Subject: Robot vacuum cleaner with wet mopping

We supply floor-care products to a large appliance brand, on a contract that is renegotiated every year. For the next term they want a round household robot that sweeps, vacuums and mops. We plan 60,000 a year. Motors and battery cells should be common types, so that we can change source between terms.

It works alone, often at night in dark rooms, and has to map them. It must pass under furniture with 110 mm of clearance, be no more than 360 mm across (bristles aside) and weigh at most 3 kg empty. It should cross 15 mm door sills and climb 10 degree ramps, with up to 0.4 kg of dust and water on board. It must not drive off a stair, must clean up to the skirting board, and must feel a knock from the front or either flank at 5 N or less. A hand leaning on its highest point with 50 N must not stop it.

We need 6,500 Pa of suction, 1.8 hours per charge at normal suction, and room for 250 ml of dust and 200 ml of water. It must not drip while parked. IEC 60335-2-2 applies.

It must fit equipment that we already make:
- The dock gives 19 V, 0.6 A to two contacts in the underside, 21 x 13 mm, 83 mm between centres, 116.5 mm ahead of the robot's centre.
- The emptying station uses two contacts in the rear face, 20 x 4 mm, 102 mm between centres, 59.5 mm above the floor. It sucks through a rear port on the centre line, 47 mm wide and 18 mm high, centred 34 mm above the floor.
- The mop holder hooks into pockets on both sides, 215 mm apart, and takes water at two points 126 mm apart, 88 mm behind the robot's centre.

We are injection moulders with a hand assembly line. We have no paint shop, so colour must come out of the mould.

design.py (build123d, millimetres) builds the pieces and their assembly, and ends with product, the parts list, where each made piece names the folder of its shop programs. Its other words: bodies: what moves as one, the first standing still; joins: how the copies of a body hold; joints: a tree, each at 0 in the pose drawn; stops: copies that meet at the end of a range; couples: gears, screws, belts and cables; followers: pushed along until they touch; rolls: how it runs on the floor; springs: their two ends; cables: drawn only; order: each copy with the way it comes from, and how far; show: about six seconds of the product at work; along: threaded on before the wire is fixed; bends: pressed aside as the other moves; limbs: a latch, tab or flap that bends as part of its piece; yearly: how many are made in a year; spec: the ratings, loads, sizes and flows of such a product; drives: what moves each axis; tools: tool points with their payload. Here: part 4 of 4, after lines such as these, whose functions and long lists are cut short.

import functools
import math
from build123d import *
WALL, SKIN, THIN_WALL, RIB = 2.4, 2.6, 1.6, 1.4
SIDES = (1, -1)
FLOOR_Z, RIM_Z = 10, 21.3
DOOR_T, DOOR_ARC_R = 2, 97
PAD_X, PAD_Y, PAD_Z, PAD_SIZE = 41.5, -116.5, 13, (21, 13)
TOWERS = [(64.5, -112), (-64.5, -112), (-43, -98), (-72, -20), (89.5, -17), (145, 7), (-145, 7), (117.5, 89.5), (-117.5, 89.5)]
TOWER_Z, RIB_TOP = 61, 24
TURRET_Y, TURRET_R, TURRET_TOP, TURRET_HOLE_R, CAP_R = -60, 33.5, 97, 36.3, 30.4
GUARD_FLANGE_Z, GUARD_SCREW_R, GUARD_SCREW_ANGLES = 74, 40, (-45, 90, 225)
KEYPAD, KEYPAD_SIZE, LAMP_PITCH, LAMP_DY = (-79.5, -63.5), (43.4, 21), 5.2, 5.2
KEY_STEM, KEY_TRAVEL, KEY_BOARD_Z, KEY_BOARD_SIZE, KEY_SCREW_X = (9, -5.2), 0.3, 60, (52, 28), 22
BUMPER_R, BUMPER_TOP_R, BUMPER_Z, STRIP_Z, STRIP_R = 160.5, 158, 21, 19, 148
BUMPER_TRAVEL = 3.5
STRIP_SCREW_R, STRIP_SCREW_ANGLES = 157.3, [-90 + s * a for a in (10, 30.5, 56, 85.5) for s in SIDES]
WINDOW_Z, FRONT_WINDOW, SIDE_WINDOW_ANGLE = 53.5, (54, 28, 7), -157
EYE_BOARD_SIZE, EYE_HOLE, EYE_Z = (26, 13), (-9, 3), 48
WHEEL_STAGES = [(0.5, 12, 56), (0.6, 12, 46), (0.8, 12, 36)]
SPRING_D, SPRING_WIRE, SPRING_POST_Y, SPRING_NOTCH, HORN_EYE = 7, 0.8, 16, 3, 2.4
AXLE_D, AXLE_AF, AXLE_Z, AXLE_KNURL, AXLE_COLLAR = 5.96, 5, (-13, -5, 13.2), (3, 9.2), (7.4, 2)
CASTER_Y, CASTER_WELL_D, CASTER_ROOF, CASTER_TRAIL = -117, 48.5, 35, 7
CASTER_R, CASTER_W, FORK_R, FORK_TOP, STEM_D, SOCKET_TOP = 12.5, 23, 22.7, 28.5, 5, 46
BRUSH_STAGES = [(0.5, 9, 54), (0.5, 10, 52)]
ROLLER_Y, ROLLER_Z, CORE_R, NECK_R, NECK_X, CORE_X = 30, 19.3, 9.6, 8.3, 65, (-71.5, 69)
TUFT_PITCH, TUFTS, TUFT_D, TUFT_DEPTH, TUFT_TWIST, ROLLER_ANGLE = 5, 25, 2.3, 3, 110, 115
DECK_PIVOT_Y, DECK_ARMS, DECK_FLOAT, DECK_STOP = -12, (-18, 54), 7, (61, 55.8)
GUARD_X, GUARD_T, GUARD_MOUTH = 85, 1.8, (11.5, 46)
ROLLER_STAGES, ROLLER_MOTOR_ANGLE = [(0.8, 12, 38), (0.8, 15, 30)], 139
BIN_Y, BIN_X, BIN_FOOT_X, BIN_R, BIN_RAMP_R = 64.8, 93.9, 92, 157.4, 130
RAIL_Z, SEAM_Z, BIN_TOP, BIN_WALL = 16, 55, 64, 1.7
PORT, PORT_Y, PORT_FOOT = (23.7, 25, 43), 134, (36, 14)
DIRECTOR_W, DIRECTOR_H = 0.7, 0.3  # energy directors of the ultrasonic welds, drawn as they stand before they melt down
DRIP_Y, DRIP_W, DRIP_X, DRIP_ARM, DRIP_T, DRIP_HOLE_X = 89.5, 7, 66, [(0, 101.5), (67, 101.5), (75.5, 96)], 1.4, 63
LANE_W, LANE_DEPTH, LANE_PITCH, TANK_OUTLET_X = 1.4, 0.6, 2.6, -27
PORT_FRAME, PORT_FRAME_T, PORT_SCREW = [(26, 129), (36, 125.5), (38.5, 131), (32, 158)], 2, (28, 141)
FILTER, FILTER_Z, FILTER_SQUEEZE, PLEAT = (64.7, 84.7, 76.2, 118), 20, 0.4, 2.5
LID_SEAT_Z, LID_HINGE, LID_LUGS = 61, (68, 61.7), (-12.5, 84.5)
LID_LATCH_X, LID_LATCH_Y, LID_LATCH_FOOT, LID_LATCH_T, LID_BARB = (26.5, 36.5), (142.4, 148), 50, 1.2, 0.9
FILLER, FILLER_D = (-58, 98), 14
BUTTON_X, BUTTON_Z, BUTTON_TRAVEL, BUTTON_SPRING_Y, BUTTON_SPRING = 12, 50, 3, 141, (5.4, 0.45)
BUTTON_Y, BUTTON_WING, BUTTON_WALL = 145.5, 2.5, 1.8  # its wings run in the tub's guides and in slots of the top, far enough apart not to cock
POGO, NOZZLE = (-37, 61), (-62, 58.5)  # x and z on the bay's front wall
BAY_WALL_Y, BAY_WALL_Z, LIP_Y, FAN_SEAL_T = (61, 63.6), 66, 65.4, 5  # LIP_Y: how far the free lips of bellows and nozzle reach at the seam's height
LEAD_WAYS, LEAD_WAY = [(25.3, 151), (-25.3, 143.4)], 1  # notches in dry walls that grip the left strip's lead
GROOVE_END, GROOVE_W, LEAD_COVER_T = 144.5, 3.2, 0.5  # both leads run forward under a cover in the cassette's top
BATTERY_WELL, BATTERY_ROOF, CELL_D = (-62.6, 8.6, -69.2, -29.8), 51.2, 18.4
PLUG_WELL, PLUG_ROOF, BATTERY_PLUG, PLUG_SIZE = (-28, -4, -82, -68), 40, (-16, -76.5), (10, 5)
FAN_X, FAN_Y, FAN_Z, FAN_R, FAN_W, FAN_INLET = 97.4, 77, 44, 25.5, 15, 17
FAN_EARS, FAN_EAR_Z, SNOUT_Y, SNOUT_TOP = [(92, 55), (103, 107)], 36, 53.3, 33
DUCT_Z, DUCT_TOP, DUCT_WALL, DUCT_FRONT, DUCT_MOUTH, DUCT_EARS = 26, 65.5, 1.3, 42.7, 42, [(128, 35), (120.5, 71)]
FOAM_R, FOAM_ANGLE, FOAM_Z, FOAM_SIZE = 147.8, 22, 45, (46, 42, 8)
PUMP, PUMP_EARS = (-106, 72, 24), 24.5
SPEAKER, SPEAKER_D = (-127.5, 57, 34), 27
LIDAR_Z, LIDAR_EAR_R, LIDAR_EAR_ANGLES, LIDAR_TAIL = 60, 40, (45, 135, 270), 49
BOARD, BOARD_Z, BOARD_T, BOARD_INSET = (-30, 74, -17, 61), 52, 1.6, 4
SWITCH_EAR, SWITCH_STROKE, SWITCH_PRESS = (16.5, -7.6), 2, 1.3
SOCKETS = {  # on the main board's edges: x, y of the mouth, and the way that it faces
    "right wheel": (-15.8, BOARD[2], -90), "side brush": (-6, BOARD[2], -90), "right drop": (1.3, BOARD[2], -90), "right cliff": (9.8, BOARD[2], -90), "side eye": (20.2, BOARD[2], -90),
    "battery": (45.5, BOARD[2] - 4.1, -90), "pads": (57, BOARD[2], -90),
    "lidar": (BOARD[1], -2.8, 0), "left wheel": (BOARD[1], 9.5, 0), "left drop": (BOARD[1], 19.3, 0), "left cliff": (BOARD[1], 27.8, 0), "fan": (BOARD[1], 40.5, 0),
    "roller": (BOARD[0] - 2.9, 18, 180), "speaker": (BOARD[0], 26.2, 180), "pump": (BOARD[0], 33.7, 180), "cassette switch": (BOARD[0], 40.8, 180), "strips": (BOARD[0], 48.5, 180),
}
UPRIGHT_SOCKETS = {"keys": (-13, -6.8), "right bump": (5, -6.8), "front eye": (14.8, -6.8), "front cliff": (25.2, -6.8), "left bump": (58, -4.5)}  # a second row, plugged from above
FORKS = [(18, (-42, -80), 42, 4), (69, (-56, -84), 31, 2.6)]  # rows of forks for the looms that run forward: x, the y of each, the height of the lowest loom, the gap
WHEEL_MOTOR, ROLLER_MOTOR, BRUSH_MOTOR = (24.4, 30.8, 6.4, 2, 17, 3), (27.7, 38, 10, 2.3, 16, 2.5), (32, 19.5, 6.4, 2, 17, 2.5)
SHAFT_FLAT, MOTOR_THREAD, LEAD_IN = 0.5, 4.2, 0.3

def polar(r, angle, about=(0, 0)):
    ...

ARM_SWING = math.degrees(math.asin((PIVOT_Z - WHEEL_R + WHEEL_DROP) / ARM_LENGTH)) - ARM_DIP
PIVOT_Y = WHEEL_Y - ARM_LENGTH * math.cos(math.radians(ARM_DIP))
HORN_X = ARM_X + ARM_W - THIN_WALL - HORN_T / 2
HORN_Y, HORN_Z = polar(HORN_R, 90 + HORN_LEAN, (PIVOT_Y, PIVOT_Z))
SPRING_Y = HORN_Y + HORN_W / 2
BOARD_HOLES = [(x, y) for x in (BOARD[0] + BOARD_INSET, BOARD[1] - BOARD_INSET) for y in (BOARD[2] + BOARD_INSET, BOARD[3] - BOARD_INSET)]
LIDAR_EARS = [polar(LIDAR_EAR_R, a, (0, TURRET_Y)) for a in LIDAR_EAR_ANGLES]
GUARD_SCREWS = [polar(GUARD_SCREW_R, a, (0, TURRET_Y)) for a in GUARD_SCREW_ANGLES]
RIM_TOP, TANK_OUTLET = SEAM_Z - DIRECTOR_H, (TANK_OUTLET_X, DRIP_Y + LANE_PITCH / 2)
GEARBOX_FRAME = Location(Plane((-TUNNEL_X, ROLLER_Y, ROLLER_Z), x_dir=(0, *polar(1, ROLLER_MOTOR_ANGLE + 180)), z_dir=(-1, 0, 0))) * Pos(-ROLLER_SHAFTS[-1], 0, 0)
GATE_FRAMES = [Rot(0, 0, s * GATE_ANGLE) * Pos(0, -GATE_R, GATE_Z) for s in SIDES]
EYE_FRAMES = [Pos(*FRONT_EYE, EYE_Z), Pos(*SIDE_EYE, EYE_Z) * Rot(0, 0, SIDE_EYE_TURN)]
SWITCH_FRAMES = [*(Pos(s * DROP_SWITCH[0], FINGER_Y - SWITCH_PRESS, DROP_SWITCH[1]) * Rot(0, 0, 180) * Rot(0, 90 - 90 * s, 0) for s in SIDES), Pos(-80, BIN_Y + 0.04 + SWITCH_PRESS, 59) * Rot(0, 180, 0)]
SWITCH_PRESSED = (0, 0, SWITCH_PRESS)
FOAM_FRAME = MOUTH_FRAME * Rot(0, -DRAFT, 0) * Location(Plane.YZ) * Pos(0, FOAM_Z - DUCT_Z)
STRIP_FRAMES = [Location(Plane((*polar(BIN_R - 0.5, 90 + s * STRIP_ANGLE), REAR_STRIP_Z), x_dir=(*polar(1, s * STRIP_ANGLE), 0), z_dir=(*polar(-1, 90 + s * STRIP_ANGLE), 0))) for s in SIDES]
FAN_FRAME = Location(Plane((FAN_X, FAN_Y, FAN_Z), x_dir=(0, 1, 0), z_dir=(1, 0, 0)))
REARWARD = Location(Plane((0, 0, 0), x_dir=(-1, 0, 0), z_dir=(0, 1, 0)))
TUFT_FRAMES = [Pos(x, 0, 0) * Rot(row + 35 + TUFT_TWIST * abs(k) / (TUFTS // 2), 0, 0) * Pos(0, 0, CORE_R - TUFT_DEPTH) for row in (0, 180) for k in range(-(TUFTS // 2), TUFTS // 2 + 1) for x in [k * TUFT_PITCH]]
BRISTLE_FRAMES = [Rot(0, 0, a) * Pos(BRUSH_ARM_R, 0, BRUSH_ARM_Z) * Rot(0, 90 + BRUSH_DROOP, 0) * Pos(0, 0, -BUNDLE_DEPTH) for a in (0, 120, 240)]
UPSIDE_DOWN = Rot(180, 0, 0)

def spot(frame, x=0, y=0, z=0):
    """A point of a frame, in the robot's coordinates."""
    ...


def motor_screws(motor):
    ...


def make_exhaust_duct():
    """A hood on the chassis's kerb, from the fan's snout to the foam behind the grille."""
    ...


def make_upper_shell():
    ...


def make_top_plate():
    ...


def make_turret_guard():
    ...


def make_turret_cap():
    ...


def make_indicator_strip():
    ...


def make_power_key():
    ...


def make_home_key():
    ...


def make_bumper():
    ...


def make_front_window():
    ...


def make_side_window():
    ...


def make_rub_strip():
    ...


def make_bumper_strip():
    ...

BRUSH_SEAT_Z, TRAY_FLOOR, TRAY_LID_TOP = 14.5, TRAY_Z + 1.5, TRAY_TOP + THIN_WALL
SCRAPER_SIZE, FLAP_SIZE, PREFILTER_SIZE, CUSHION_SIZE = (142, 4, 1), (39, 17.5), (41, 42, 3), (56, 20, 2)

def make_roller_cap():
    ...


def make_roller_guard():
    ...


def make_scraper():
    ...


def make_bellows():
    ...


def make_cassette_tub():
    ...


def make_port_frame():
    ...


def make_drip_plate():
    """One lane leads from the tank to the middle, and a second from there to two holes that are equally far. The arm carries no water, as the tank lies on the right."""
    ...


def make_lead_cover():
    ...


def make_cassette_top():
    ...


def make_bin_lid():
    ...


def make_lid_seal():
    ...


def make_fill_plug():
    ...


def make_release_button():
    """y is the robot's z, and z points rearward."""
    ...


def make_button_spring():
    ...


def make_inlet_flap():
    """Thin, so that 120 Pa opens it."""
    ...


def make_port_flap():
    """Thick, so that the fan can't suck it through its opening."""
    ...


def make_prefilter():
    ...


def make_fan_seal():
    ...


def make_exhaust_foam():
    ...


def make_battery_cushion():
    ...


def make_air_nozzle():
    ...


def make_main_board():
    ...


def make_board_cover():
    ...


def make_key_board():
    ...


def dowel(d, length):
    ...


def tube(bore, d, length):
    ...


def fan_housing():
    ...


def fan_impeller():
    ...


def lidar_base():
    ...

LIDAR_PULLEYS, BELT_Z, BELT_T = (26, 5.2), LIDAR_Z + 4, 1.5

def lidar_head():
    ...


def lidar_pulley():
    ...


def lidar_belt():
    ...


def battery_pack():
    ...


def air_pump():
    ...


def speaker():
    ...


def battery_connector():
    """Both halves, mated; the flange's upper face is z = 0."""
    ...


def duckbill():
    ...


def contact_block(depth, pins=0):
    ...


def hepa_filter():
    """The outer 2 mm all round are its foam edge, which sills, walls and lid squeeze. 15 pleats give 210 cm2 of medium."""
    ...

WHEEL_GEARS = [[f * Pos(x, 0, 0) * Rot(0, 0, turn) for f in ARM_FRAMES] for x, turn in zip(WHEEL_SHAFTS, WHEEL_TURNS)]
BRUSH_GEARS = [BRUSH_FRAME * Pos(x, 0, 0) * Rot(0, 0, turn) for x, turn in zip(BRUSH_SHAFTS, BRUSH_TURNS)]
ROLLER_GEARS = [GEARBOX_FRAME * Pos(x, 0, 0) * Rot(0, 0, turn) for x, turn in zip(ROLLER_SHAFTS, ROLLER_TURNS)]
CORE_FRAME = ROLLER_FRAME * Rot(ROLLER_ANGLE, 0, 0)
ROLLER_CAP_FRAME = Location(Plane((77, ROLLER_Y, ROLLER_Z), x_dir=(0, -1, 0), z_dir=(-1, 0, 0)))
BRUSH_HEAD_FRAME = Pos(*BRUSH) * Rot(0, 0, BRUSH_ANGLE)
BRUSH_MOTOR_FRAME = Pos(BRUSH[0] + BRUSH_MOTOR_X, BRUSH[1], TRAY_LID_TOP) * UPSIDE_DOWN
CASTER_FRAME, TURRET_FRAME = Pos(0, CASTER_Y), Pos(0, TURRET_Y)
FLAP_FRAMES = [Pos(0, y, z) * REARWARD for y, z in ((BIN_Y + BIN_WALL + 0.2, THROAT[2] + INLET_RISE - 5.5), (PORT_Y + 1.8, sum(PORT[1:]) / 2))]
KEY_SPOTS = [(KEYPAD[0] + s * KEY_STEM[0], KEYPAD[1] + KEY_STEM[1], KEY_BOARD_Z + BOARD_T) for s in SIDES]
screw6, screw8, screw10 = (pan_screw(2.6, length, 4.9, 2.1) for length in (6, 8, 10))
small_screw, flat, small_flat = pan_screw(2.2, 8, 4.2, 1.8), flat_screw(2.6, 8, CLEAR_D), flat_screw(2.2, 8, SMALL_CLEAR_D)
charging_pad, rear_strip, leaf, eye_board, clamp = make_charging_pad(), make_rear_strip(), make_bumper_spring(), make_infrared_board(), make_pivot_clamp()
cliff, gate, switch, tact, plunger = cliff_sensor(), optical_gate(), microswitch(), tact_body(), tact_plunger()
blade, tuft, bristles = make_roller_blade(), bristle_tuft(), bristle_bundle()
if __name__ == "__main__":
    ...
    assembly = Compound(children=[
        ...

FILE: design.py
        *[CORE_FRAME * f * tuft for f in TUFT_FRAMES],  # Bristle tuft
        ROLLER_CAP_FRAME * make_roller_cap(),  # Roller cap-1
        ROLLER_CAP_FRAME * Pos(0, 0, 8) * tube(5, 6.9, 5),  # Roller bearing inner-1
        ROLLER_CAP_FRAME * Pos(0, 0, 8) * tube(6.92, 11, 5),  # Roller bearing outer-1
        Location() * make_roller_guard(),  # Roller guard-1
        Pos(0, GUARD_MOUTH[1], 2.8) * Rot(90, 0, 0) * make_scraper(),  # Scraper-1
        REARWARD * make_bellows(),  # Bellows-1

        FAN_FRAME * fan_housing(),  # Fan-1
        FAN_FRAME * fan_impeller(),  # Fan impeller-1
        *[Pos(x, y, FAN_EAR_Z + 2) * screw8 for x, y in FAN_EARS],  # Fan screw
        Location(Plane.YZ.offset(FAN_X - FAN_SEAL_T)) * make_fan_seal(),  # Fan seal-1
        Location() * make_exhaust_duct(),  # Exhaust duct-1
        *[Pos(x, y, DUCT_Z + THIN_WALL) * screw8 for x, y in DUCT_EARS],  # Duct screw
        FOAM_FRAME * make_exhaust_foam(),  # Exhaust foam-1
        Pos(*PUMP) * air_pump(),  # Pump-1
        *[Pos(*PUMP) * Pos(0, s * PUMP_EARS, 7.6) * screw8 for s in SIDES],  # Pump screw
        Pos(NOZZLE[0], 0, NOZZLE[1]) * REARWARD * make_air_nozzle(),  # Air nozzle-1
        Pos(POGO[0], BAY_WALL_Y[1] - 0.2, POGO[1]) * REARWARD * contact_block(6, BIN_Y - BAY_WALL_Y[1] + 0.3),  # Spring contact block-1
        Pos(*SPEAKER) * speaker(),  # Speaker-1
        Pos(0, 0, BOARD_Z) * make_main_board(),  # Main board-1
        Location() * make_board_cover(),  # Board cover-1
        *[Pos(x, y, BOARD_Z + BOARD_T + 2) * screw10 for x, y in BOARD_HOLES],  # Board screw
        Pos(sum(BATTERY_WELL[:2]) / 2, sum(BATTERY_WELL[2:]) / 2, FLOOR_Z + DOOR_T + 0.9 + CELL_D) * battery_pack(),  # Battery-1
        Pos(sum(BATTERY_WELL[:2]) / 2, sum(BATTERY_WELL[2:]) / 2, BATTERY_ROOF - CUSHION_SIZE[2]) * make_battery_cushion(),  # Battery cushion-1
        Pos(*BATTERY_PLUG, PLUG_ROOF) * battery_connector(),  # Battery connector-1
        TURRET_FRAME * lidar_base(),  # Lidar base-1
        TURRET_FRAME * lidar_head(),  # Lidar head-1
        TURRET_FRAME * Pos(LIDAR_TAIL, 0) * lidar_pulley(),  # Lidar motor rotor-1
        TURRET_FRAME * lidar_belt(),  # Lidar belt-1
        *[Pos(x, y, LIDAR_Z + 2) * screw8 for x, y in LIDAR_EARS],  # Lidar screw

        Location() * make_upper_shell(),  # Upper shell-1
        *[Pos(x, y, TOWER_Z - 2) * UPSIDE_DOWN * screw10 for x, y in TOWERS],  # Shell screw
        Pos(*KEYPAD, KEY_BOARD_Z) * make_key_board(),  # Key board-1
        *[Pos(*KEYPAD, KEY_BOARD_Z) * Pos(s * KEY_SCREW_X, 0) * UPSIDE_DOWN * screw8 for s in SIDES],  # Key board screw
        *[Pos(*p) * tact for p in KEY_SPOTS],  # Key switch
        *[Pos(*p) * plunger for p in KEY_SPOTS],  # Key switch plunger
        Pos(*KEYPAD) * make_power_key(),  # Power key-1
        Pos(*KEYPAD) * make_home_key(),  # Home key-1
        Pos(*KEYPAD) * make_indicator_strip(),  # Indicator strip-1
        TURRET_FRAME * make_turret_guard(),  # Turret guard-1
        *[Pos(x, y, GUARD_FLANGE_Z) * screw8 for x, y in GUARD_SCREWS],  # Turret screw
        TURRET_FRAME * make_turret_cap(),  # Turret cap-1
        Location() * make_top_plate(),  # Top plate-1

        Location() * make_bumper(),  # Bumper-1
        Location() * make_front_window(),  # Front window-1
        Location() * make_side_window(),  # Side window-1
        Location() * make_rub_strip(),  # Rub strip-1
        Location() * make_bumper_strip(),  # Bumper strip-1
        *[Pos(*polar(STRIP_SCREW_R, a), STRIP_Z) * UPSIDE_DOWN * small_flat for a in STRIP_SCREW_ANGLES],  # Strip screw

        Location() * make_cassette_tub(),  # Cassette tub-1
        Location() * make_cassette_top(),  # Cassette top-1
        Location() * make_port_frame(),  # Port frame-1
        *[Pos(s * PORT_SCREW[0], PORT_SCREW[1], PORT_FOOT[1] - PORT_FRAME_T) * UPSIDE_DOWN * small_flat for s in SIDES],  # Port screw
        Pos(0, 0, FLOOR_Z - DIRECTOR_H) * make_drip_plate(),  # Drip plate-1
        Location() * make_bin_lid(),  # Bin lid-1
        Pos(LID_LUGS[0] - 1.5, *LID_HINGE) * Rot(0, 90, 0) * dowel(2, 100),  # Hinge rod-1
        Pos(0, 0, LID_SEAT_Z) * make_lid_seal(),  # Lid seal-1
        Pos(*FILLER, BIN_TOP - 1.5) * make_fill_plug(),  # Fill plug-1

        Pos(0, BUTTON_Y, 0) * REARWARD * make_release_button(),  # Release button-1
        Pos(0, BUTTON_SPRING_Y, PORT[2] + 2) * make_button_spring(),  # Button spring-1
        FLAP_FRAMES[0] * make_inlet_flap(),  # Inlet flap-1
        FLAP_FRAMES[1] * make_port_flap(),  # Port flap-1
        Pos(NOZZLE[0], BIN_Y, NOZZLE[1]) * REARWARD * duckbill(),  # Tank valve-1
        Location() * hepa_filter(),  # Filter-1
        Location(Plane.YZ.offset(FILTER[0] - PREFILTER_SIZE[2])) * Pos(sum(FILTER[2:]) / 2, LID_SEAT_Z + 1 - PREFILTER_SIZE[1] / 2) * make_prefilter(),  # Prefilter-1
        *[f * rear_strip for f in STRIP_FRAMES],  # Rear strip
        Pos(POGO[0], BIN_Y + 3.1, POGO[1]) * REARWARD * contact_block(3),  # Contact pad block-1
        Pos(0, 0, BIN_TOP - LEAD_COVER_T) * make_lead_cover(),  # Lead cover-1
    ])


# ---------------------------------------------------------------- the product
UP, DOWN, FRONT, REAR, LEFT, RIGHT = (0, 0, 1), (0, 0, -1), (0, -1, 0), (0, 1, 0), (1, 0, 0), (-1, 0, 0)
WHITE, BLACK, SMOKE, NATURAL = "#f1f1f1 plastic", "#2b2b2d plastic", "#47494d plastic", "#ece8dc plastic"
HANDS = {"left": 1, "right": 2}
POWER, SIGNAL, PACK, CORES = ("red", "black"), ("yellow", "black"), ("red", "white", "black"), ("red", "black", "white", "green", "blue", "yellow", "orange")
THREAD_PITCH = {2.5: 0.45, 3: 0.5}


def copies(name, count, first=1):
    return [f"{name}-{k}" for k in range(first, first + count)]


def made(material, finish, *names, **more):
    return {name: {"folder": name.lower().replace(" ", "_"), "material": material, "finish": finish, **more} for name in names}


def bought(what, *names, **more):
    return {name: {"bought": what, **more} for name in names}


def flat_head(d, pitch, finish, *names):
    thread = {"male": True, "d": d, "pitch": -pitch, "from": [0, 0, -1.3], "to": [0, 0, -8]}
    return bought(f"countersunk thread-forming screw {d}x8", *names, material="steel", finish=finish, grams=round(d * d * 0.045, 2), threads=[thread])


def motor(what, name, sizes, grams):
    holes = [{"male": False, "d": sizes[5], "pitch": THREAD_PITCH[sizes[5]], "from": [0, y, 0], "to": [0, y, -MOTOR_THREAD]} for y in motor_screws(sizes)]
    return bought(what, name, material="steel", finish="zinc steel", grams=grams * 0.7, threads=holes) | bought(what, name + " rotor", material="steel", finish="steel", grams=grams * 0.3)


def put(names, way=None, travel=30, **more):
    return {"put": [names] if isinstance(names, str) else names, **({"from": way, "travel": travel} if way else {}), **more}


def group(name, *steps):
    return {"group": name, "steps": list(steps)}


def way_of(frame, sign=1):
    return tuple(Plane(frame).z_dir * sign)


def hinge(name, on, at, axis, moves=None, **more):
    return {"name": name, "type": "hinge", "on": on, "moves": moves or name, "at": at, "axis": axis, **more}


def slide(name, on, at, axis, ends, **more):
    return {"name": name, "type": "slide", "on": on, "moves": name, "at": at, "axis": axis, "range": ends, **more}


def train(joints, gears, stages):
    """The couples of a gear train, whose joints and gears are listed from the motor on."""
    return [{"follows": joints[k], "drive": joints[k + 1], "ratio": -large / small, "between": gears[k:k + 2]} for k, (_, small, large) in enumerate(stages)][::-1]


def lead(d, finish, points, end="frame", start="frame"):
    """A cable through points; its last point is on the body named end."""
    spots = [Vector(p) for p in points]
    runs = [(b - a).normalized() for a, b in zip(spots, spots[1:])]
    ways = [runs[0], *((a + b).normalized() for a, b in zip(runs, runs[1:])), runs[-1]]
    return {"d": d, "finish": finish, "through": [[end if k == len(spots) - 1 else start, tuple(p), tuple(w)] for k, (p, w) in enumerate(zip(spots, ways))]}


def loom(d, colours, points, end="frame", ends=None):
    """Cores that lie side by side along points; ends: the last points of each, where they part."""
    spots, side, sides = [Vector(p) for p in points], Vector(RIGHT), []
    for k in range(len(spots)):
        across = (spots[min(k + 1, len(spots) - 1)] - spots[max(k - 1, 0)]).normalized().cross(Vector(UP))
        side = across.normalized() if across.length > 0.5 else side
        sides.append(side * (d + 0.1))
    return [lead(d, f"{colour} plastic", [*(p + s * (k - (len(colours) - 1) / 2) for p, s in zip(spots, sides)), *(ends[k] if ends else ())], end) for k, colour in enumerate(colours)]


def plug(socket, pin=0):
    """The first two points of a cable at a socket of the main board; pin: how far from the socket's middle."""
    top = BOARD_Z + BOARD_T
    if socket in UPRIGHT_SOCKETS:
        return [(*UPRIGHT_SOCKETS[socket], top + up) for up in (3.7, 7.4)]
    x, y, angle = SOCKETS[socket]
    mouth = polar(pin, angle + 90, (x, y))
    return [(*polar(out, angle, mouth), top + 2.2) for out in (-5 if socket == "battery" else -0.5, 3)]


def lead_way(k):
    """The points of the left strip's lead before, in and behind its notch in the tub."""
    x, y = LEAD_WAYS[k]
    return [(x + s * 2.2, y, RIM_TOP - LEAD_WAY / 2 + 0.1) for s in (1, 0, -1)]


def groove_way(side):
    """The points of a strip's lead from the hole in the cassette's top, along the groove, to the contact block."""
    x, z = POGO[0] + side * 0.6, BIN_TOP - 1.2
    return [(x, GROOVE_END + 0.8, z - 4), (x, GROOVE_END - 0.3, z - 0.8), (x, GROOVE_END - 3, z), (x, GROOVE_END - 6, z), (x, BIN_Y + 14, z), (x, BIN_Y + 8, z), (x + side, BIN_Y + 3, POGO[1] + 0.8)]


def trunk(layer, row=0):
    """The points of a loom through a row of forks; the looms lie one over another."""
    x, ys, z, _ = FORKS[row]
    return [(x, y + s * 4, z + 1.3 * layer) for y in ys for s in SIDES]


def eye_plug(k):
    """The last two points of a loom at an infrared board."""
    return [spot(EYE_FRAMES[k], EYE_BOARD_SIZE[0] / 2 + out, 0, BOARD_T + 2.2) for out in (3, -0.5)]


def wheel_steps(hand, n):
    out, inward = (LEFT, RIGHT) if n == 1 else (RIGHT, LEFT)
    return [
        group(f"{hand} axle", put(f"Axle-{n}"), put(f"Axle gear-{n}", out)),
        group(f"{hand} arm lid", put(f"Arm lid-{n}"), put(f"Axle bush-{2 * n}", inward)),
        group(f"{hand} wheel", put(f"Wheel hub-{n}"), put(f"Tyre-{n}", in_place="poured")),
        group(f"{hand} wheel module", put(f"{hand.title()} arm case-1"), put(f"Axle bush-{2 * n - 1}", out), put([f"First pin-{n}", f"Second pin-{n}"], out),
              put([f"Wheel motor-{n}", f"Wheel motor rotor-{n}"], inward), put(copies("Wheel motor screw", 2, 2 * n - 1), out), put(f"Wheel pinion-{n}", out),
              put(f"@{hand} axle", out, 40), put(f"Second gear-{n}", out), put(f"First gear-{n}", out), put(f"@{hand} arm lid", out), put(copies("Arm lid screw", 3, 3 * n - 2), out),
              put(f"@{hand} wheel", inward, 50), put(f"Wheel screw-{n}", inward)),
        put(f"@{hand} wheel module", DOWN, 75), put(f"{hand.title()} wheel panel-1", DOWN, 75), put(copies("Panel screw", 2, 2 * n - 1), DOWN), put(f"Saddle screw-{n}", DOWN), put(f"Wheel spring-{n}", UP),
    ]


TUFT_NAMES, BUNDLE_NAMES = copies("Bristle tuft", 2 * TUFTS), copies("Bristle bundle", 3)
SENSED = {"left drop switch": "Left arm case-1", "right drop switch": "Right arm case-1", "cassette switch": "Cassette top-1"}
LATCH_ROOT, LATCH_SWING = (sum(LID_LATCH_X) / 2, LID_LATCH_Y[0] + 3.6, LID_LATCH_FOOT + 1.6), 8
MICROSWITCH = "detector switch 30 V 0.1 A with mounting ear, 2 mm stroke, trips at 0.7"
LIDAR = "360 degree triangulation lidar with belt motor 5 V 2 W, class 1"
FAN = "suction fan with brushless motor 14.4 V 50 W, 6500 Pa at 48000 rpm, with driver"

product = {
    "name": "Robot vacuum and mop with lidar",
    "yearly": 60000,
    "pieces": {
        **made("ABS", BLACK, "Chassis", "Battery door", "Left wheel panel", "Right wheel panel", "Left arm case", "Right arm case", "Arm lid", "Wheel hub", "Brush case", "Brush lid",
               "Roller deck", "Roller gearbox", "Gearbox lid", "Roller core", "Roller guard", "Board cover", "Exhaust duct"),
        **made("ABS", WHITE, "Upper shell", "Top plate", "Turret guard", "Turret cap", "Indicator strip", "Power key", "Home key", "Bumper", "Bumper strip"),
        **made("ABS", SMOKE, "Cassette tub", "Cassette top", "Drip plate", "Port frame", "Bin lid"),  # a transparent grade, tinted dark
        **made("PC", SMOKE, "Lead cover"),
        **made("PC", "#08080a plastic", "Front window", "Side window"),
        **made("acetal (POM)", NATURAL, "Wheel pinion", "Second gear", "Brush pinion", "Brush gear", "Roller gear"),
        **made("acetal (POM)", BLACK, "Caster fork", "Pivot clamp", "Roller cap", "Release button"),
        **made("PA6", NATURAL, "First gear", "Axle gear", "Brush idler", "Roller idler"),
        **made("PA6", BLACK, "Caster roller", "Side brush"),
        **made("TPE", "#202022 rubber", "Tyre"),
        **made("rubber EPDM", "#d9d9d9 rubber", "Rub strip"),
        **made("rubber EPDM", "#4a4a4c rubber", "Roller blade", "Scraper", "Inlet flap", "Port flap"),
        **made("silicone", "#3a3a3c rubber", "Bellows", "Fill plug", "Air nozzle"),
        **made("foam", "#1c1c1c rubber", "Lid seal", "Fan seal", "Exhaust foam", "Prefilter", "Battery cushion"),
        **made("sintered steel", "steel", "Roller pinion"),
        **made("mild steel S235", "zinc steel", "Counterweight"),
        **made("cold-heading steel C10C", "zinc steel", "Caster stem"),
        **made("cold-heading steel C10C", "nickel", "Axle", threads=[{"male": False, "d": 2.5, "pitch": 0.45, "from": [0, 0, AXLE_Z[0]], "to": [0, 0, AXLE_Z[0] + 8]}]),
        **made("brass C260", "nickel", "Charging pad", "Rear strip", set=True),
        **made("stainless spring steel 301", "stainless steel", "Bumper spring", flexible=True),
        **made("stainless steel 304", "stainless steel", "Wheel spring", "Button spring"),
        **made("FR4", "green", "Main board", "Key board", "Infrared board"),
        **bought("TAPPING 2.6x6", "Spring screw"),
        **bought("TAPPING 2.6x8", "Cliff sensor screw", "Bump sensor screw", "Infrared board screw", "Switch screw", "Clamp screw", "Gearbox screw", "Fan screw", "Pump screw",
                 "Lidar screw", "Key board screw", "Turret screw", "Duct screw"),
        **bought("TAPPING 2.6x10", "Brush case screw", "Side brush screw", "Shell screw", "Board screw"),
        **bought("TAPPING 2.2x8", "Gearbox lid screw"), **bought("TAPPING 3.5x38", "Weight screw"),
        **flat_head(2.6, 1.1, "blackened steel", "Door screw", "Panel screw"),
        **flat_head(2.2, 0.95, "zinc steel", "Arm lid screw", "Strip screw", "Port screw", "Saddle screw"),
        **bought("ISO7045 M3x5", "Wheel motor screw"),
        **bought("ISO7045 M2.5x5", "Brush motor screw", "Roller motor screw"),
        **bought("ISO7045 M2.5x8", "Wheel screw"),
        **bought("ISO2338 2x12", "First pin"), **bought("ISO2338 2x14", "Second pin"), **bought("ISO2338 2x10", "Idler pin"), **bought("ISO2338 2x8", "Brush pin"),
        **bought("stainless steel pin 3 x 30, knurled at one end", "Caster axle", material="stainless steel 304", finish="stainless steel", grams=1.7),
        **bought("ISO2338 2.5x14", "Roller idler pin"), **bought("ISO2338 3x12", "Roller gear pin"), **bought("DIN6799 4", "Caster clip"),
        **bought("stainless steel rod 2 x 100, knurled at one end", "Hinge rod", material="stainless steel 304", finish="stainless steel", grams=2.5),
        **bought("BEARING 685", "Roller bearing inner", "Roller bearing outer"),
        **bought("sintered bronze bush 6x9x4", "Axle bush", material="sintered bronze", finish="bronze", grams=1),
        **bought("sintered bronze bush 8x10x4", "Brush bush", material="sintered bronze", finish="bronze", grams=0.8),
        **bought("sintered bronze bush 12x15x2", "Roller bush", material="sintered bronze", finish="bronze", grams=0.9),
        **bought("nylon bristle tuft 2.4 x 13.4 with anchor staple", "Bristle tuft", material="PA6", finish="#77777a plastic", grams=0.05),
        **bought("nylon bristle bundle 2.6 x 51 with anchor staple", "Bristle bundle", material="PA6", finish="#141414 plastic", grams=0.3),
        **motor("DC motor 370 with Hall encoder 12 V 5 W, 4300 rpm at 5 mN m", "Wheel motor", WHEEL_MOTOR, 56),
        **motor("DC motor 385 14.4 V 12 W, 7600 rpm at 10 mN m", "Roller motor", ROLLER_MOTOR, 76),
        **motor("DC motor 500 12 V 1.5 W, 5600 rpm at 1.2 mN m", "Brush motor", BRUSH_MOTOR, 45),
        **bought(FAN, "Fan", material="PBT-GF30", finish="#c9cbd0 plastic", grams=85), **bought(FAN, "Fan impeller", material="PBT-GF30", finish=BLACK, grams=30),
        **bought(LIDAR, "Lidar base", material="PC", finish=BLACK, grams=95), **bought(LIDAR, "Lidar head", material="PC", finish="#0b0b0c plastic", grams=58),
        **bought(LIDAR, "Lidar motor rotor", material="brass", finish="brass", grams=6), **bought(LIDAR, "Lidar belt", material="rubber", finish="black rubber", grams=1),
        **bought("lithium-ion pack 4S1P 18650 14.4 V 3200 mAh with protection board, fuse and thermistor", "Battery", material="PVC", finish="#2563c9 plastic", grams=205),
        **bought("panel-mount wire-to-wire connector 3 way, 3 mm pitch, 8 A", "Battery connector", material="PA6", finish=BLACK, grams=2),
        **bought("silicone duckbill check valve 3 mm, opens at 1 kPa", "Tank valve", material="silicone", finish="#c0281e rubber", grams=0.05),
        **bought("diaphragm air pump 5 V 1 W", "Pump", material="ABS", finish="#d8d8d8 plastic", grams=18),
        **bought("speaker 27 mm 8 ohm 1 W", "Speaker", material="ABS", finish=BLACK, grams=7),
        **bought("reflective infrared cliff sensor 3.3 V", "Cliff sensor", material="PC", finish="#6b6b70 plastic", grams=3),
        **bought("slotted optical sensor 3.3 V, 10 mm gap", "Bump sensor", material="PC", finish=BLACK, grams=1),
        **bought(MICROSWITCH, "Microswitch", material="PBT-GF30", finish=BLACK, grams=1),
        **bought(MICROSWITCH, "Microswitch plunger", material="PA6", finish="#c0281e plastic", grams=0.02),
        **bought("tact switch 6x6x4.3 24 V 50 mA 1.6 N", "Key switch", "Key switch plunger", material="PA6", finish=BLACK, grams=0.1),
        **bought("pogo pin connector 2 way 24 V 2 A, 1.5 mm stroke", "Spring contact block", material="PA6", finish=BLACK, grams=0.8),
        **bought("pogo pad connector 2 way 24 V 2 A", "Contact pad block", material="PA6", finish="gold", grams=0.5),
        **bought("pleated HEPA filter 44 x 43 x 20 with foam edge", "Filter", material="felt", finish="#f4f4ee paint", grams=11),
    },
    "bodies": {
        "frame": ["Chassis-1"],
        **{name: members for hand, n in HANDS.items() for name, members in {
            f"{hand} arm": [f"{hand.title()} arm case-1", f"Arm lid-{n}", f"Wheel motor-{n}", *copies("Arm lid screw", 3, 3 * n - 2), f"First pin-{n}", f"Second pin-{n}", *(c for part in ("Wheel motor screw", "Axle bush") for c in copies(part, 2, 2 * n - 1))],
            f"{hand} wheel": [f"{part}-{n}" for part in ("Axle", "Axle gear", "Wheel hub", "Tyre", "Wheel screw")],
            f"{hand} second gear": [f"Second gear-{n}"], f"{hand} first gear": [f"First gear-{n}"], f"{hand} rotor": [f"Wheel motor rotor-{n}", f"Wheel pinion-{n}"]}.items()},
        "caster": ["Caster fork-1", "Caster stem-1", "Caster axle-1", "Caster clip-1"],
        "caster roller": ["Caster roller-1"],
        "side brush": ["Brush gear-1", "Side brush-1", "Side brush screw-1", *BUNDLE_NAMES],
        "brush idler": ["Brush idler-1"],
        "brush rotor": ["Brush motor rotor-1", "Brush pinion-1"],
        "deck": ["Roller deck-1", "Roller gearbox-1", "Gearbox lid-1", "Roller motor-1", "Roller idler pin-1", "Roller gear pin-1", "Roller bush-1", "Roller cap-1", "Roller bearing inner-1", "Roller guard-1", "Scraper-1",
                 *copies("Gearbox screw", 2), *copies("Gearbox lid screw", 3), *copies("Roller motor screw", 2)],
        "roller": ["Roller core-1", "Roller gear-1", "Roller bearing outer-1", *copies("Roller blade", 2), *TUFT_NAMES],
        "roller idler": ["Roller idler-1"],
        "roller rotor": ["Roller motor rotor-1", "Roller pinion-1"],
        "fan": ["Fan impeller-1"],
        "lidar": ["Lidar head-1"],
        "lidar rotor": ["Lidar motor rotor-1"],
        "bumper": ["Bumper-1", "Front window-1", "Side window-1", "Rub strip-1", "Bumper strip-1", *copies("Strip screw", 8)],
        "power key": ["Power key-1", "Key switch plunger-1"],
        "home key": ["Home key-1", "Key switch plunger-2"],
        "cassette": ["Cassette tub-1", "Cassette top-1", "Drip plate-1", "Port frame-1", *copies("Port screw", 2), "Hinge rod-1", "Lead cover-1", "Lid seal-1", "Fill plug-1", "Button spring-1", "Filter-1", "Prefilter-1", "Contact pad block-1", "Inlet flap-1", "Port flap-1", "Tank valve-1", *copies("Rear strip", 2)],
        **{name: [f"Microswitch plunger-{n}"] for n, name in enumerate(SENSED, 1)},
        "release button": ["Release button-1"],
        "bin lid": ["Bin lid-1"],
    },
    "joins": [
        *([c, "Chassis-1", "stake"] for c in copies("Charging pad", 2)), *([c, "Cassette top-1", "stake"] for c in copies("Rear strip", 2)),  # their tabs are folded over, not upset
        *(join for hand, n in HANDS.items() for case in [f"{hand.title()} arm case-1"] for join in (
            [f"Axle bush-{2 * n - 1}", case, "press"], [f"Axle bush-{2 * n}", f"Arm lid-{n}", "press"], [f"First pin-{n}", case, "press"], [f"Second pin-{n}", case, "press"],
            [f"Wheel pinion-{n}", f"Wheel motor rotor-{n}", "press"], [f"Axle gear-{n}", f"Axle-{n}", "press"], [f"Tyre-{n}", f"Wheel hub-{n}", "overmould"])),
        ["Caster stem-1", "Caster fork-1", "press"], ["Caster axle-1", "Caster fork-1", "press"], ["Caster clip-1", "Caster stem-1", "snap"],
        ["Brush bush-1", "Brush case-1", "press"], ["Idler pin-1", "Brush case-1", "press"], ["Brush pin-1", "Brush lid-1", "press"], ["Brush pinion-1", "Brush motor rotor-1", "press"],
        *([c, "Side brush-1", "press"] for c in BUNDLE_NAMES), *([c, "Roller core-1", "press"] for c in TUFT_NAMES),  # each is held by its staple, which bites into the hole
        *([c, "Roller core-1", "glue"] for c in copies("Roller blade", 2)),
        # Thread locker on all screws in metal
        *([f"Wheel screw-{n}", f"Axle-{n}", "glue"] for n in HANDS.values()), *([f"Wheel motor screw-{k}", f"Wheel motor-{(k + 1) // 2}", "glue"] for k in range(1, 5)),
        *([c, f"{name} motor-1", "glue"] for name in ("Brush", "Roller") for c in copies(f"{name} motor screw", 2)),
        ["Roller idler pin-1", "Roller gearbox-1", "press"], ["Roller bush-1", "Roller gearbox-1", "press"], ["Roller gear pin-1", "Gearbox lid-1", "press"], ["Roller pinion-1", "Roller motor rotor-1", "glue"],
        ["Roller bearing outer-1", "Roller core-1", "press"], ["Roller bearing inner-1", "Roller cap-1", "press"], ["Roller guard-1", "Roller deck-1", "snap"], ["Scraper-1", "Roller guard-1", "glue"],
        ["Bellows-1", "Chassis-1", "snap"], ["Air nozzle-1", "Chassis-1", "snap"], ["Spring contact block-1", "Chassis-1", "glue"], ["Battery connector-1", "Chassis-1", "snap"], ["Tank valve-1", "Cassette top-1", "snap"],
        ["Fan seal-1", "Fan-1", "glue"], ["Exhaust foam-1", "Exhaust duct-1", "glue"], ["Speaker-1", "Chassis-1", "glue"], ["Battery cushion-1", "Chassis-1", "glue"],
        *([c, "Key board-1", "solder"] for c in copies("Key switch", 2)), ["Turret cap-1", "Turret guard-1", "snap"], ["Top plate-1", "Upper shell-1", "snap"],
        ["Front window-1", "Bumper-1", "weld"], ["Side window-1", "Bumper-1", "weld"], ["Rub strip-1", "Bumper-1", "glue"],
        ["Cassette top-1", "Cassette tub-1", "weld"], ["Drip plate-1", "Cassette tub-1", "weld"], ["Hinge rod-1", "Cassette top-1", "press"], ["Lead cover-1", "Cassette top-1", "glue"],
        ["Lid seal-1", "Cassette top-1", "glue"], ["Fill plug-1", "Cassette top-1", "press"], ["Contact pad block-1", "Cassette top-1", "glue"], ["Inlet flap-1", "Cassette tub-1", "glue"], ["Port flap-1", "Cassette tub-1", "glue"],
    ],
    "joints": [
        *(joint for hand, n in HANDS.items() for shafts in [[spot(frames[n - 1]) for frames in WHEEL_GEARS]] for joint in (
            hinge(f"{hand} arm", "frame", shafts[0], RIGHT, range=[0, ARM_SWING], lifted=True, holds_by="load"),
            *(hinge(f"{hand} {name}", f"{hand} arm", at, LEFT) for name, at in zip(("wheel", "second gear", "first gear", "rotor"), shafts[::-1])))),
        hinge("caster", "frame", (0, CASTER_Y, CASTER_ROOF), UP),
        hinge("caster roller", "caster", (0, CASTER_Y + CASTER_TRAIL, CASTER_R), LEFT),
        *(hinge(name, "frame", spot(f, z=TRAY_FLOOR), UP) for name, f in zip(("side brush", "brush idler", "brush rotor"), BRUSH_GEARS[::-1])),
        hinge("deck", "frame", (0, DECK_PIVOT_Y, ROLLER_Z), LEFT, range=[0, DECK_FLOAT]),
        *(hinge(name, "deck", spot(f), LEFT) for name, f in zip(("roller", "roller idler", "roller rotor"), ROLLER_GEARS[::-1])),
        hinge("fan", "frame", spot(FAN_FRAME), LEFT),
        hinge("lidar", "frame", (0, TURRET_Y, BELT_Z), UP),
        hinge("lidar rotor", "frame", (LIDAR_TAIL, TURRET_Y, BELT_Z), UP),
        slide("bumper", "frame", (0, -BUMPER_R, WINDOW_Z), REAR, [0, BUMPER_TRAVEL]),  # a hit on a flank also moves it sideways, and that side's peg rides back in its notch
        *(slide(name, "frame", at, DOWN, [0, KEY_TRAVEL], holds_by=[f"Key switch plunger-{n}", f"Key switch-{n}"]) for n, (name, at) in enumerate(zip(("power key", "home key"), KEY_SPOTS), 1)),
        slide("cassette", "frame", (0, BIN_Y, RAIL_Z), REAR, [0, 100], comes_out=True, after={"release button": BUTTON_TRAVEL}),
        *(slide(name, "frame", spot(f), tuple(-Plane(f).y_dir), [-pressed, SWITCH_STROKE - pressed]) for name, f, pressed in zip(SENSED, SWITCH_FRAMES, SWITCH_PRESSED)),
        slide("release button", "cassette", (0, 150, BUTTON_Z), DOWN, [0, BUTTON_TRAVEL]),
        hinge("bin lid", "cassette", (0, *LID_HINGE), LEFT, range=[0, 110], after={"release button": BUTTON_TRAVEL, "cassette": 100, "lid latch": LATCH_SWING}, holds_by=["Bin lid-1", "Cassette top-1"]),
    ],
    "stops": [
        *({"joint": f"{hand} arm", "at": at, "between": [f"{hand.title()} arm case-1", "Chassis-1"]} for hand in HANDS for at in (0, ARM_SWING)),
        *({"joint": "deck", "at": at, "between": ["Roller deck-1", "Chassis-1"]} for at in (0, DECK_FLOAT)),
        *({"joint": "bumper", "at": at, "between": [name, "Chassis-1"]} for at, name in ((0, "Bumper strip-1"), (BUMPER_TRAVEL, "Bumper-1"))),
        *({"joint": name, "at": at, "between": [f"Key switch plunger-{n}", f"Key switch-{n}"]} for n, name in enumerate(("power key", "home key"), 1) for at in (0, KEY_TRAVEL)),
        {"joint": "cassette", "at": 0, "between": ["Cassette tub-1", "Chassis-1"]},
        {"joint": "release button", "at": 0, "between": ["Release button-1", "Cassette top-1"]},
        {"joint": "release button", "at": BUTTON_TRAVEL, "between": ["Release button-1", "Cassette tub-1"]},
    ],
    "couples": [
        *(c for hand, n in HANDS.items() for c in train([f"{hand} {name}" for name in ("rotor", "first gear", "second gear", "wheel")],
                                                        [f"{gear}-{n}" for gear in ("Wheel pinion", "First gear", "Second gear", "Axle gear")], WHEEL_STAGES)),
        *train(["brush rotor", "brush idler", "side brush"], ["Brush pinion-1", "Brush idler-1", "Brush gear-1"], BRUSH_STAGES),
        *train(["roller rotor", "roller idler", "roller"], ["Roller pinion-1", "Roller idler-1", "Roller gear-1"], ROLLER_STAGES),
        {"follows": "lidar rotor", "drive": "lidar", "between": ["Lidar motor rotor-1", "Lidar head-1"], "belt": "Lidar belt-1"},
    ],
    "followers": [{"joint": name, "between": [f"Microswitch plunger-{n}", cam], "toward": -1} for n, (name, cam) in enumerate(SENSED.items(), 1)],
    "drives": [  # gearing: wheels 53.7, side brush 31.2, roller 6.3, lidar 4.8
        *({"joint": f"{hand} wheel", "by": [f"Wheel motor-{n}", f"Wheel motor rotor-{n}"], "rated": 0.21, "peak": 0.75, "speed": 480} for hand, n in HANDS.items()),
        {"joint": "side brush", "by": ["Brush motor-1", "Brush motor rotor-1"], "rated": 0.03, "peak": 0.12, "speed": 1080},
        {"joint": "roller", "by": ["Roller motor-1", "Roller motor rotor-1"], "rated": 0.055, "peak": 0.25, "speed": 7200},
        {"joint": "lidar", "by": ["Lidar base-1", "Lidar motor rotor-1"], "rated": 0.004, "peak": 0.012, "speed": 1800},
        {"joint": "fan", "by": ["Fan-1", "Fan impeller-1"], "rated": 0.0075, "peak": 0.012, "speed": 288000},
    ],
    "tools": [{"on": "Cassette tub-1", "at": [0, 100, 35], "payload_kg": 0.4}],
    "rolls": {"along": FRONT, "wheels": [["left wheel", "Tyre-1"], ["right wheel", "Tyre-2"], ["caster roller", "Caster roller-1"]]},
    "bends": [["Bumper spring-1", "Bumper-1"], ["Bumper spring-2", "Bumper-1"], ["Bellows-1", "Roller deck-1"], ["Bellows-1", "Cassette tub-1"], ["Air nozzle-1", "Cassette top-1"]],  # the bellows' sleeve is hooked over the throat's beads and rises with them
    "limbs": [
        {"name": "inlet flap", "of": "Inlet flap-1", "box": [[-20, -9, -1], [20, 5.5, 2]], "at": spot(FLAP_FRAMES[0], 0, 5.5, 0.25), "axis": LEFT, "range": [0, 60]},
        {"name": "port flap", "of": "Port flap-1", "box": [[-20, -9, -1], [20, 5.5, 2]], "at": spot(FLAP_FRAMES[1], 0, 5.5, 0.75), "axis": LEFT, "range": [0, 60]},
        {"name": "lid latch", "of": "Bin lid-1", "box": [[LID_LATCH_X[0] - 1, LATCH_ROOT[1] - 1, LATCH_ROOT[2]], [LID_LATCH_X[1] + 1, 150, BIN_TOP + 1]], "at": LATCH_ROOT, "axis": LEFT, "range": [0, LATCH_SWING]},
    ],
    "springs": [
        *({"copy": f"Wheel spring-{n}", "from": [f"{hand} arm", [s * HORN_X, SPRING_Y, HORN_Z]], "to": ["frame", [s * HORN_X, SPRING_POST_Y, HORN_Z]]} for (hand, n), s in zip(HANDS.items(), SIDES)),
        {"copy": "Button spring-1", "from": ["cassette", [0, BUTTON_SPRING_Y, PORT[2] + 2]], "to": ["release button", [0, BUTTON_SPRING_Y, BIN_TOP - THIN_WALL - 2]]},
    ],
    # Rails: VBAT 14.4 V 6 A from the pack, through fuse F1 (8 A) and the latch Q1, which the power key sets and U1 holds. +5V 1.5 A (U2), +3V3 0.5 A (U3) and the computer's 3.3 V 1 A (U7) run from VBAT or the dock.
    # Charging: 19 V 0.6 A from the pads or the rear strips; the charger U9 gives the pack 0.59 A up to 16.8 V, without U1.
    # Wheel motors: H-bridges U4 and U5, limited to 1 A, with their encoders on the "wheel" cables. Roller (Q7, 3 A at stall) and side brush (Q8), both with a shunt, pump (Q9) and lidar motor (Q10): low-side switches.
    # Fan: VBAT, speed command and tacho on its own plug, 3.5 A on two cores each way. Lidar: 5 V by Q3; its scans go to the computer A1.
    # Cliff, bump, wheel-drop and infrared sensors: inputs of U1, each by a loom and a socket of its own, one core to a contact.
    # The power key, a dropped wheel or a missing cassette makes U1 switch all drives off; there is no emergency stop.
    "cables": [
        *loom(0.7, CORES, [*plug("keys"), (-15, -10, 66), (-24, -12, 68), (-42, -12, 67), (-57, -13, 65), (-62, -20, 64), (-56, -27, 63), (-46, -30, 62), (-42, -37, 62), (-49, -43, 62), (-62, -36, 63),
                           (-73, -33, 63.8), (-79.5, -42, 63.8), (-79.5, -50, 63.8)]),  # its loop lets it be plugged in with the shell held 100 mm up
        *loom(0.8, CORES[:6], [*plug("right wheel"), (-17, -31, 55.5), (-27, -42, 55.5), (-45, -44, 55.5), (-66, -46, 56.5), (-80, -49.5, 54.8), (-84.5, PIVOT_Y, 48.1)], "right arm"),
        *loom(0.8, CORES[:6], [*plug("left wheel"), (83, 3, 58), (81, -22, 60), (82, -40, 58), (84.3, -49, 53), (84.5, PIVOT_Y, 48.1)], "left arm"),
        *loom(1, POWER, [*plug("side brush"), (-9, -36, 57.5), (-24, -62, 57.8), (-42, -80, 58.5), (-54, -86, 59)], ends=[[spot(BRUSH_MOTOR_FRAME, 0, s * 8.25, -21.5)] for s in SIDES]),
        *loom(0.6, SIGNAL, [*plug("right drop"), (-2, -36, 55), (-16, -49, 55), (-45, -52, 55), (-75, -57, 56), (-100, -57, 56.5), (-110, -55, 59.5), (-113, -48.9, 61)]),
        *loom(0.6, CORES[:4], [*plug("right cliff"), (6, -38, 55), (-10, -57, 55), (-45, -66, 55), (-75, -70.5, 56), (-108, -71, 57), (-127, -70, 58.5), (-136, -62, 57), (-139.5, -51, 52), (-142, -43, 44), (-142.3, -39, 34.4)]),
        *loom(0.6, CORES[:5], [*plug("side eye"), (17, -40, 55), (2, -61, 55), (-30, -76, 55.5), (-52, -88, 55.8), (-80, -90, 55.8), (-96, -100, 53), (-103, -102, 51.8), *eye_plug(1)]),
        *loom(1.7, PACK, [*plug("battery"), (44, -33, 55), (36, -45, 51), (25, -58, 51), (14, -73, 51.5), (0, -77, 53), (-12, -76.5, 52.5), (*BATTERY_PLUG, PLUG_ROOF + 6.8)]),
        *(lead(1.7, f"{colour} plastic", [(x, -66.4, 15.6), (x, -71, 15.2), (x, BATTERY_PLUG[1] + 0.8, 19), (x, BATTERY_PLUG[1], PLUG_ROOF - 14.8)]) for k, colour in enumerate(PACK) for x in [BATTERY_PLUG[0] + 3 * (k - 1)]),
        *loom(0.6, CORES[:5], [*plug("front eye"), (14.8, -13, 64), (14.8, -23, 58), (15, -27, 49), *trunk(2), (21, -110, 46), (27, -131, 50), (29, -138, 51.8), *eye_plug(0)]),
        *loom(0.6, CORES[:4], [*plug("front cliff"), (25.2, -13, 64), (25.2, -22, 57), (22, -26, 47), *trunk(1), (18, -112, 43), (12, -134, 42), (5, -145, 40), (4, -147.5, 34.4)]),
        *loom(0.6, CORES[:3], [*plug("right bump"), (5, -13, 64), (5.5, -22, 57), (11, -24, 46), *trunk(0), (10, -94, 40.5), (-14, -97, 40.5), (-40, -108, 40), (-60, -120, 40), (-70, -119, 39), spot(GATE_FRAMES[1], 4, 4.5, 7)]),
        *loom(0.6, CORES[:3], [*plug("left bump"), (59, -11, 64), (63, -23, 57), (67, -38, 40), *trunk(2, 1), (72, -100, 36), (82, -108, 39), spot(GATE_FRAMES[0], 4, 4.5, 7)]),
        lead(1.6, "red plastic", [*plug("pads", 1), (61, -30, 49), (67, -40, 35), *trunk(0, 1), (71, -100, 28), (71.5, -112, 27), (66, -120, 25.5), (56, -119, 24.5), (51, -117, 21), (50.4, PAD_Y, 15.3)]),
        lead(1.6, "black plastic", [*plug("pads", -1), (56, -32, 47), (50, -52, 32), (32, -73, 27), (20, -86, 26), (4, -87.5, 26), (-14, -88.5, 26), (-29, -99, 26), (-32.4, -113, 21), (-32.6, PAD_Y, 15.3)]),
        *loom(0.7, CORES[:6], [*plug("lidar"), (82, -9, 55), (79, -30, 54), (70, -52, 56), (60.5, -57, 56)]),
        *loom(0.6, SIGNAL, [*plug("left drop"), (86, 12, 61), (83, -16, 64), (88, -42, 62), (98, -54, 59), (109, -55, 60), (113, -48.9, 61)]),
        *loom(0.6, CORES[:4], [*plug("left cliff"), (87, 19, 64), (82.5, -17, 67), (88, -56, 65), (106, -71, 60), (127, -70, 58.5), (136, -62, 57), (139.5, -51, 52), (142, -43, 44), (142.3, -39, 34.4)]),
        *loom(1.2, CORES[:6], [*plug("fan"), (86, 44, 57), (97, 49, 60), (107, 51, 66), (115, 56, 67.8), (117.5, 65, 67.5), (117, 72, 64), (119.5, FAN_Y, 58.5), (124, FAN_Y + 1, 55)]),
        *loom(1.2, POWER, [*plug("strips"), (-40, 46, 56), (-48, 42, 58), (-53, 47, 61), (-48, 52, 62), (-40.5, 53, POGO[1]), (POGO[0], 57.5, POGO[1])]),

        *loom(1.3, POWER, [*plug("roller"), (-44, 20, 55), (-44, 26, 50.5), (-35, 23, 48.5), (-28, 15, 47.5)], "deck", [[(-27.5, 8, 47.5 - 4 * k), spot(GEARBOX_FRAME, 0, s * 8.25, -40.3)] for k, s in enumerate(SIDES[::-1])]),
        *loom(0.8, POWER, [*plug("speaker"), (-60, 34, 58), (-88, 45, 58), (-110, 48, 52), (-121, 48, 43), (-123, 45.5, 35.9)]),
        *loom(0.8, POWER, [*plug("pump"), (-60, 40, 55.5), (-88, 49, 55), (-104, 52, 47), (PUMP[0], 56, 38.9)]),
        *loom(0.6, SIGNAL, [*plug("cassette switch"), (-55, 43, 53), (-76, 49, 55), (-84, 53, 58.5), (-85, 57.2, 59)]),
        lead(4, "clear", [(PUMP[0], PUMP[1] + 14, PUMP[2] + 19), (PUMP[0], PUMP[1] + 14, PUMP[2] + 24), (PUMP[0], 76, 61), (-105, 60, 65), (-94, 47, 65.5), (-76, 42, 63), (-64, 47, 59.5), (NOZZLE[0], 56, NOZZLE[1])]),  # air hose
        lead(LEAD_WAY, "red plastic", [spot(STRIP_FRAMES[1], -8.5, 0, 2.8), (41, 148, 56), (36, 149.7, 53.5), *lead_way(0), (19.8, 147.5, 53.5), (17, 139.5, 52), (0, 136.6, 51.5), (-16, 139.5, 52.5), *lead_way(1), (-33, 145, 54.5), *groove_way(1)],
             "cassette", "cassette"),
        lead(LEAD_WAY, "black plastic", [spot(STRIP_FRAMES[0], 8.5, 0, 2.8), (-44.5, 146, 54), (-41.5, 145, 50.5), (-38, 145.3, 53.5), *groove_way(-1)], "cassette", "cassette"),
    ],
    "order": [
        put("Chassis-1"),
        put(copies("Charging pad", 2), DOWN), put(["Battery cushion-1", "Battery connector-1"], DOWN, 50),
        put(copies("Cliff sensor", 3), UP, 50), put(copies("Cliff sensor screw", 3), UP, 50),
        put(copies("Bump sensor", 2), UP, 50), put(copies("Bump sensor screw", 2), UP, 50),
        put(copies("Bumper spring", 2), UP, 50), put(copies("Spring screw", 2), UP, 50),
        put("Counterweight-1", UP, 50), put("Weight screw-1", UP, 55),
        group("caster", put("Caster fork-1"), put("Caster stem-1", UP), put("Caster roller-1", DOWN), put("Caster axle-1", LEFT, 45)),
        put("@caster", DOWN, 50), put("Caster clip-1", RIGHT, 12),
        *(step for hand, n in HANDS.items() for step in wheel_steps(hand, n)),
        group("brush case", put("Brush case-1"), put(["Brush bush-1", "Idler pin-1"], UP)), put("@brush case", UP, 50), put("Brush gear-1", UP, 60), put("Brush idler-1", UP, 50),
        group("brush motor", put("Brush lid-1"), put("Brush pin-1", DOWN), put(["Brush motor-1", "Brush motor rotor-1"], UP), put(copies("Brush motor screw", 2), DOWN), put("Brush pinion-1", DOWN)),
        put("@brush motor", UP, 50), put(copies("Brush case screw", 2), UP, 50),
        put(copies("Infrared board", 2), UP), put(copies("Infrared board screw", 2), UP),
        group("gearbox lid", put("Gearbox lid-1"), put("Roller gear pin-1", LEFT)),
        group("deck", put("Roller deck-1"), put("Roller gearbox-1", RIGHT), put(copies("Gearbox screw", 2), RIGHT), put(["Roller bush-1", "Roller idler pin-1"], RIGHT),
              put(["Roller motor-1", "Roller motor rotor-1"], path=[(12, 0, 0), (0, -20, 30)]), put(copies("Roller motor screw", 2), RIGHT), put("Roller pinion-1", RIGHT), put("Roller gear-1", RIGHT), put("Roller idler-1", RIGHT),
              put("@gearbox lid", RIGHT), put(copies("Gearbox lid screw", 3), RIGHT)),
        put("@deck", path=[(0, 0, 5), (0, -2.5, 0), (0, 0, 70)]), put(copies("Pivot clamp", 2), UP, 50), put(copies("Clamp screw", 2), UP, 50),
        put(["Bellows-1", "Air nozzle-1", "Spring contact block-1"], REAR),
        *(put([f"Microswitch-{n}", f"Microswitch plunger-{n}"], UP) for n in (1, 2, 3)), put(copies("Switch screw", 3), UP),
        group("duct", put("Exhaust duct-1"), put("Exhaust foam-1", way_of(FOAM_FRAME), 15)), put("@duct", UP, 50), put(copies("Duct screw", 2), UP, 50),
        group("fan", put(["Fan-1", "Fan impeller-1"]), put("Fan seal-1", RIGHT)),
        put("@fan", UP, 60), put(copies("Fan screw", 2), UP, 50), put(["Pump-1", "Speaker-1"], UP, 55), put(copies("Pump screw", 2), UP, 50),
        put("Main board-1", UP), put("Board cover-1", UP), put(copies("Board screw", 4), UP),
        put(["Lidar base-1", "Lidar head-1", "Lidar motor rotor-1", "Lidar belt-1"], UP), put(copies("Lidar screw", 3), UP, 40),
        group("cassette top", put("Cassette top-1"), *(put(f"Rear strip-{n}", way_of(f, -1)) for n, f in enumerate(STRIP_FRAMES, 1)), put("Contact pad block-1", UP), put("Lead cover-1", UP), put("Lid seal-1", UP), put("Fill plug-1", UP), put("Tank valve-1", FRONT)),
        group("cassette", put("Cassette tub-1"), put("Drip plate-1", DOWN), put("Port frame-1", DOWN), put(copies("Port screw", 2), DOWN), put("Inlet flap-1", path=[(0, 5, 0), (0, 0, 40)]), put("Port flap-1", REAR),
              put("Button spring-1", UP), put("Release button-1", UP), put("@cassette top", UP), put("Filter-1", UP, 60), put("Prefilter-1", UP, 60), put("Bin lid-1", path=[(0, -0.8, 0), (0, 0, 30)]), put("Hinge rod-1", LEFT, 115)),
        put("@cassette", REAR, 110),
        group("key board", put("Key board-1"), put(["Key switch-1", "Key switch plunger-1"], UP), put(["Key switch-2", "Key switch plunger-2"], UP)),
        group("shell", put("Upper shell-1"), put("@key board", DOWN, 50), put(copies("Key board screw", 2), DOWN, 50)),
        put("@shell", UP, 80), put(copies("Shell screw", len(TOWERS)), DOWN, 65),
        put("Turret guard-1", UP), put(copies("Turret screw", 3), UP), put("Turret cap-1", UP),
        group("bumper", put("Bumper-1"), put("Front window-1", REAR), put("Side window-1", LEFT), put("Rub strip-1", FRONT)),
        put("@bumper", FRONT, 190), put("Bumper strip-1", DOWN, 40), put(copies("Strip screw", 8), DOWN),
        put("Power key-1", UP), put("Home key-1", UP), put("Indicator strip-1", UP), put("Top plate-1", UP, 40),
        put("Battery-1", DOWN, 55), put("Battery door-1", DOWN), put(copies("Door screw", 4), DOWN),
        group("roller", put("Roller core-1"), *(put(name, way_of(CORE_FRAME * f), 15) for name, f in zip(TUFT_NAMES, TUFT_FRAMES)),
              put("Roller blade-1", way_of(CORE_FRAME), 15), put("Roller blade-2", way_of(CORE_FRAME, -1), 15), put(["Roller bearing inner-1", "Roller bearing outer-1"], LEFT), put("Roller cap-1", LEFT)),
        put("@roller", path=[(5.6, 0, 0), (0, 0, -45)]),
        group("guard", put("Roller guard-1"), put("Scraper-1", FRONT, 10)), put("@guard", DOWN),
        group("side brush", put("Side brush-1"), *(put(name, way_of(BRUSH_HEAD_FRAME * f), 15) for name, f in zip(BUNDLE_NAMES, BRISTLE_FRAMES))),
        put("@side brush", DOWN), put("Side brush screw-1", DOWN),
    ],
    "show": [
        {"move": {"lidar": 720, "fan": -1440}, "seconds": 1, "steady": True},
        {"move": {"roll": 300, "side brush": 1080, "roller": 1800, "lidar": 2160, "fan": -4320}, "seconds": 2.5, "steady": True},
        {"move": {"bumper": BUMPER_TRAVEL, "deck": DECK_FLOAT / 2, "side brush": 1200, "roller": 2000, "lidar": 2340, "fan": -4680}, "seconds": 0.4, "steady": True},
        {"move": {"roll": 150, "caster": 180, "bumper": 0, "deck": 0, "side brush": 1800, "roller": 3240, "lidar": 3240, "fan": -6480}, "seconds": 2, "steady": True},
    ],
    "spec": {
        "size": [None, None, TURRET_TOP], "grams": 2600,
        "volts": 14.4, "watts": 25, "run_hours": 1.8,  # at the normal level of suction; with the fan at its full 50 W a charge lasts 0.65 h
        "flows": [
            {"of": "air", "bar": 0.065, "in": [0, 47, 30], "out": [130, 52, FOAM_Z], "open": {"inlet flap": 60}, "bore": 11},
            {"of": "water", "bar": 0.02, "in": [*FILLER, 40], "out": [DRIP_HOLE_X, DRIP_Y - LANE_PITCH / 2, FLOOR_Z + 0.2], "bore": 0.4},
        ],
    },
}
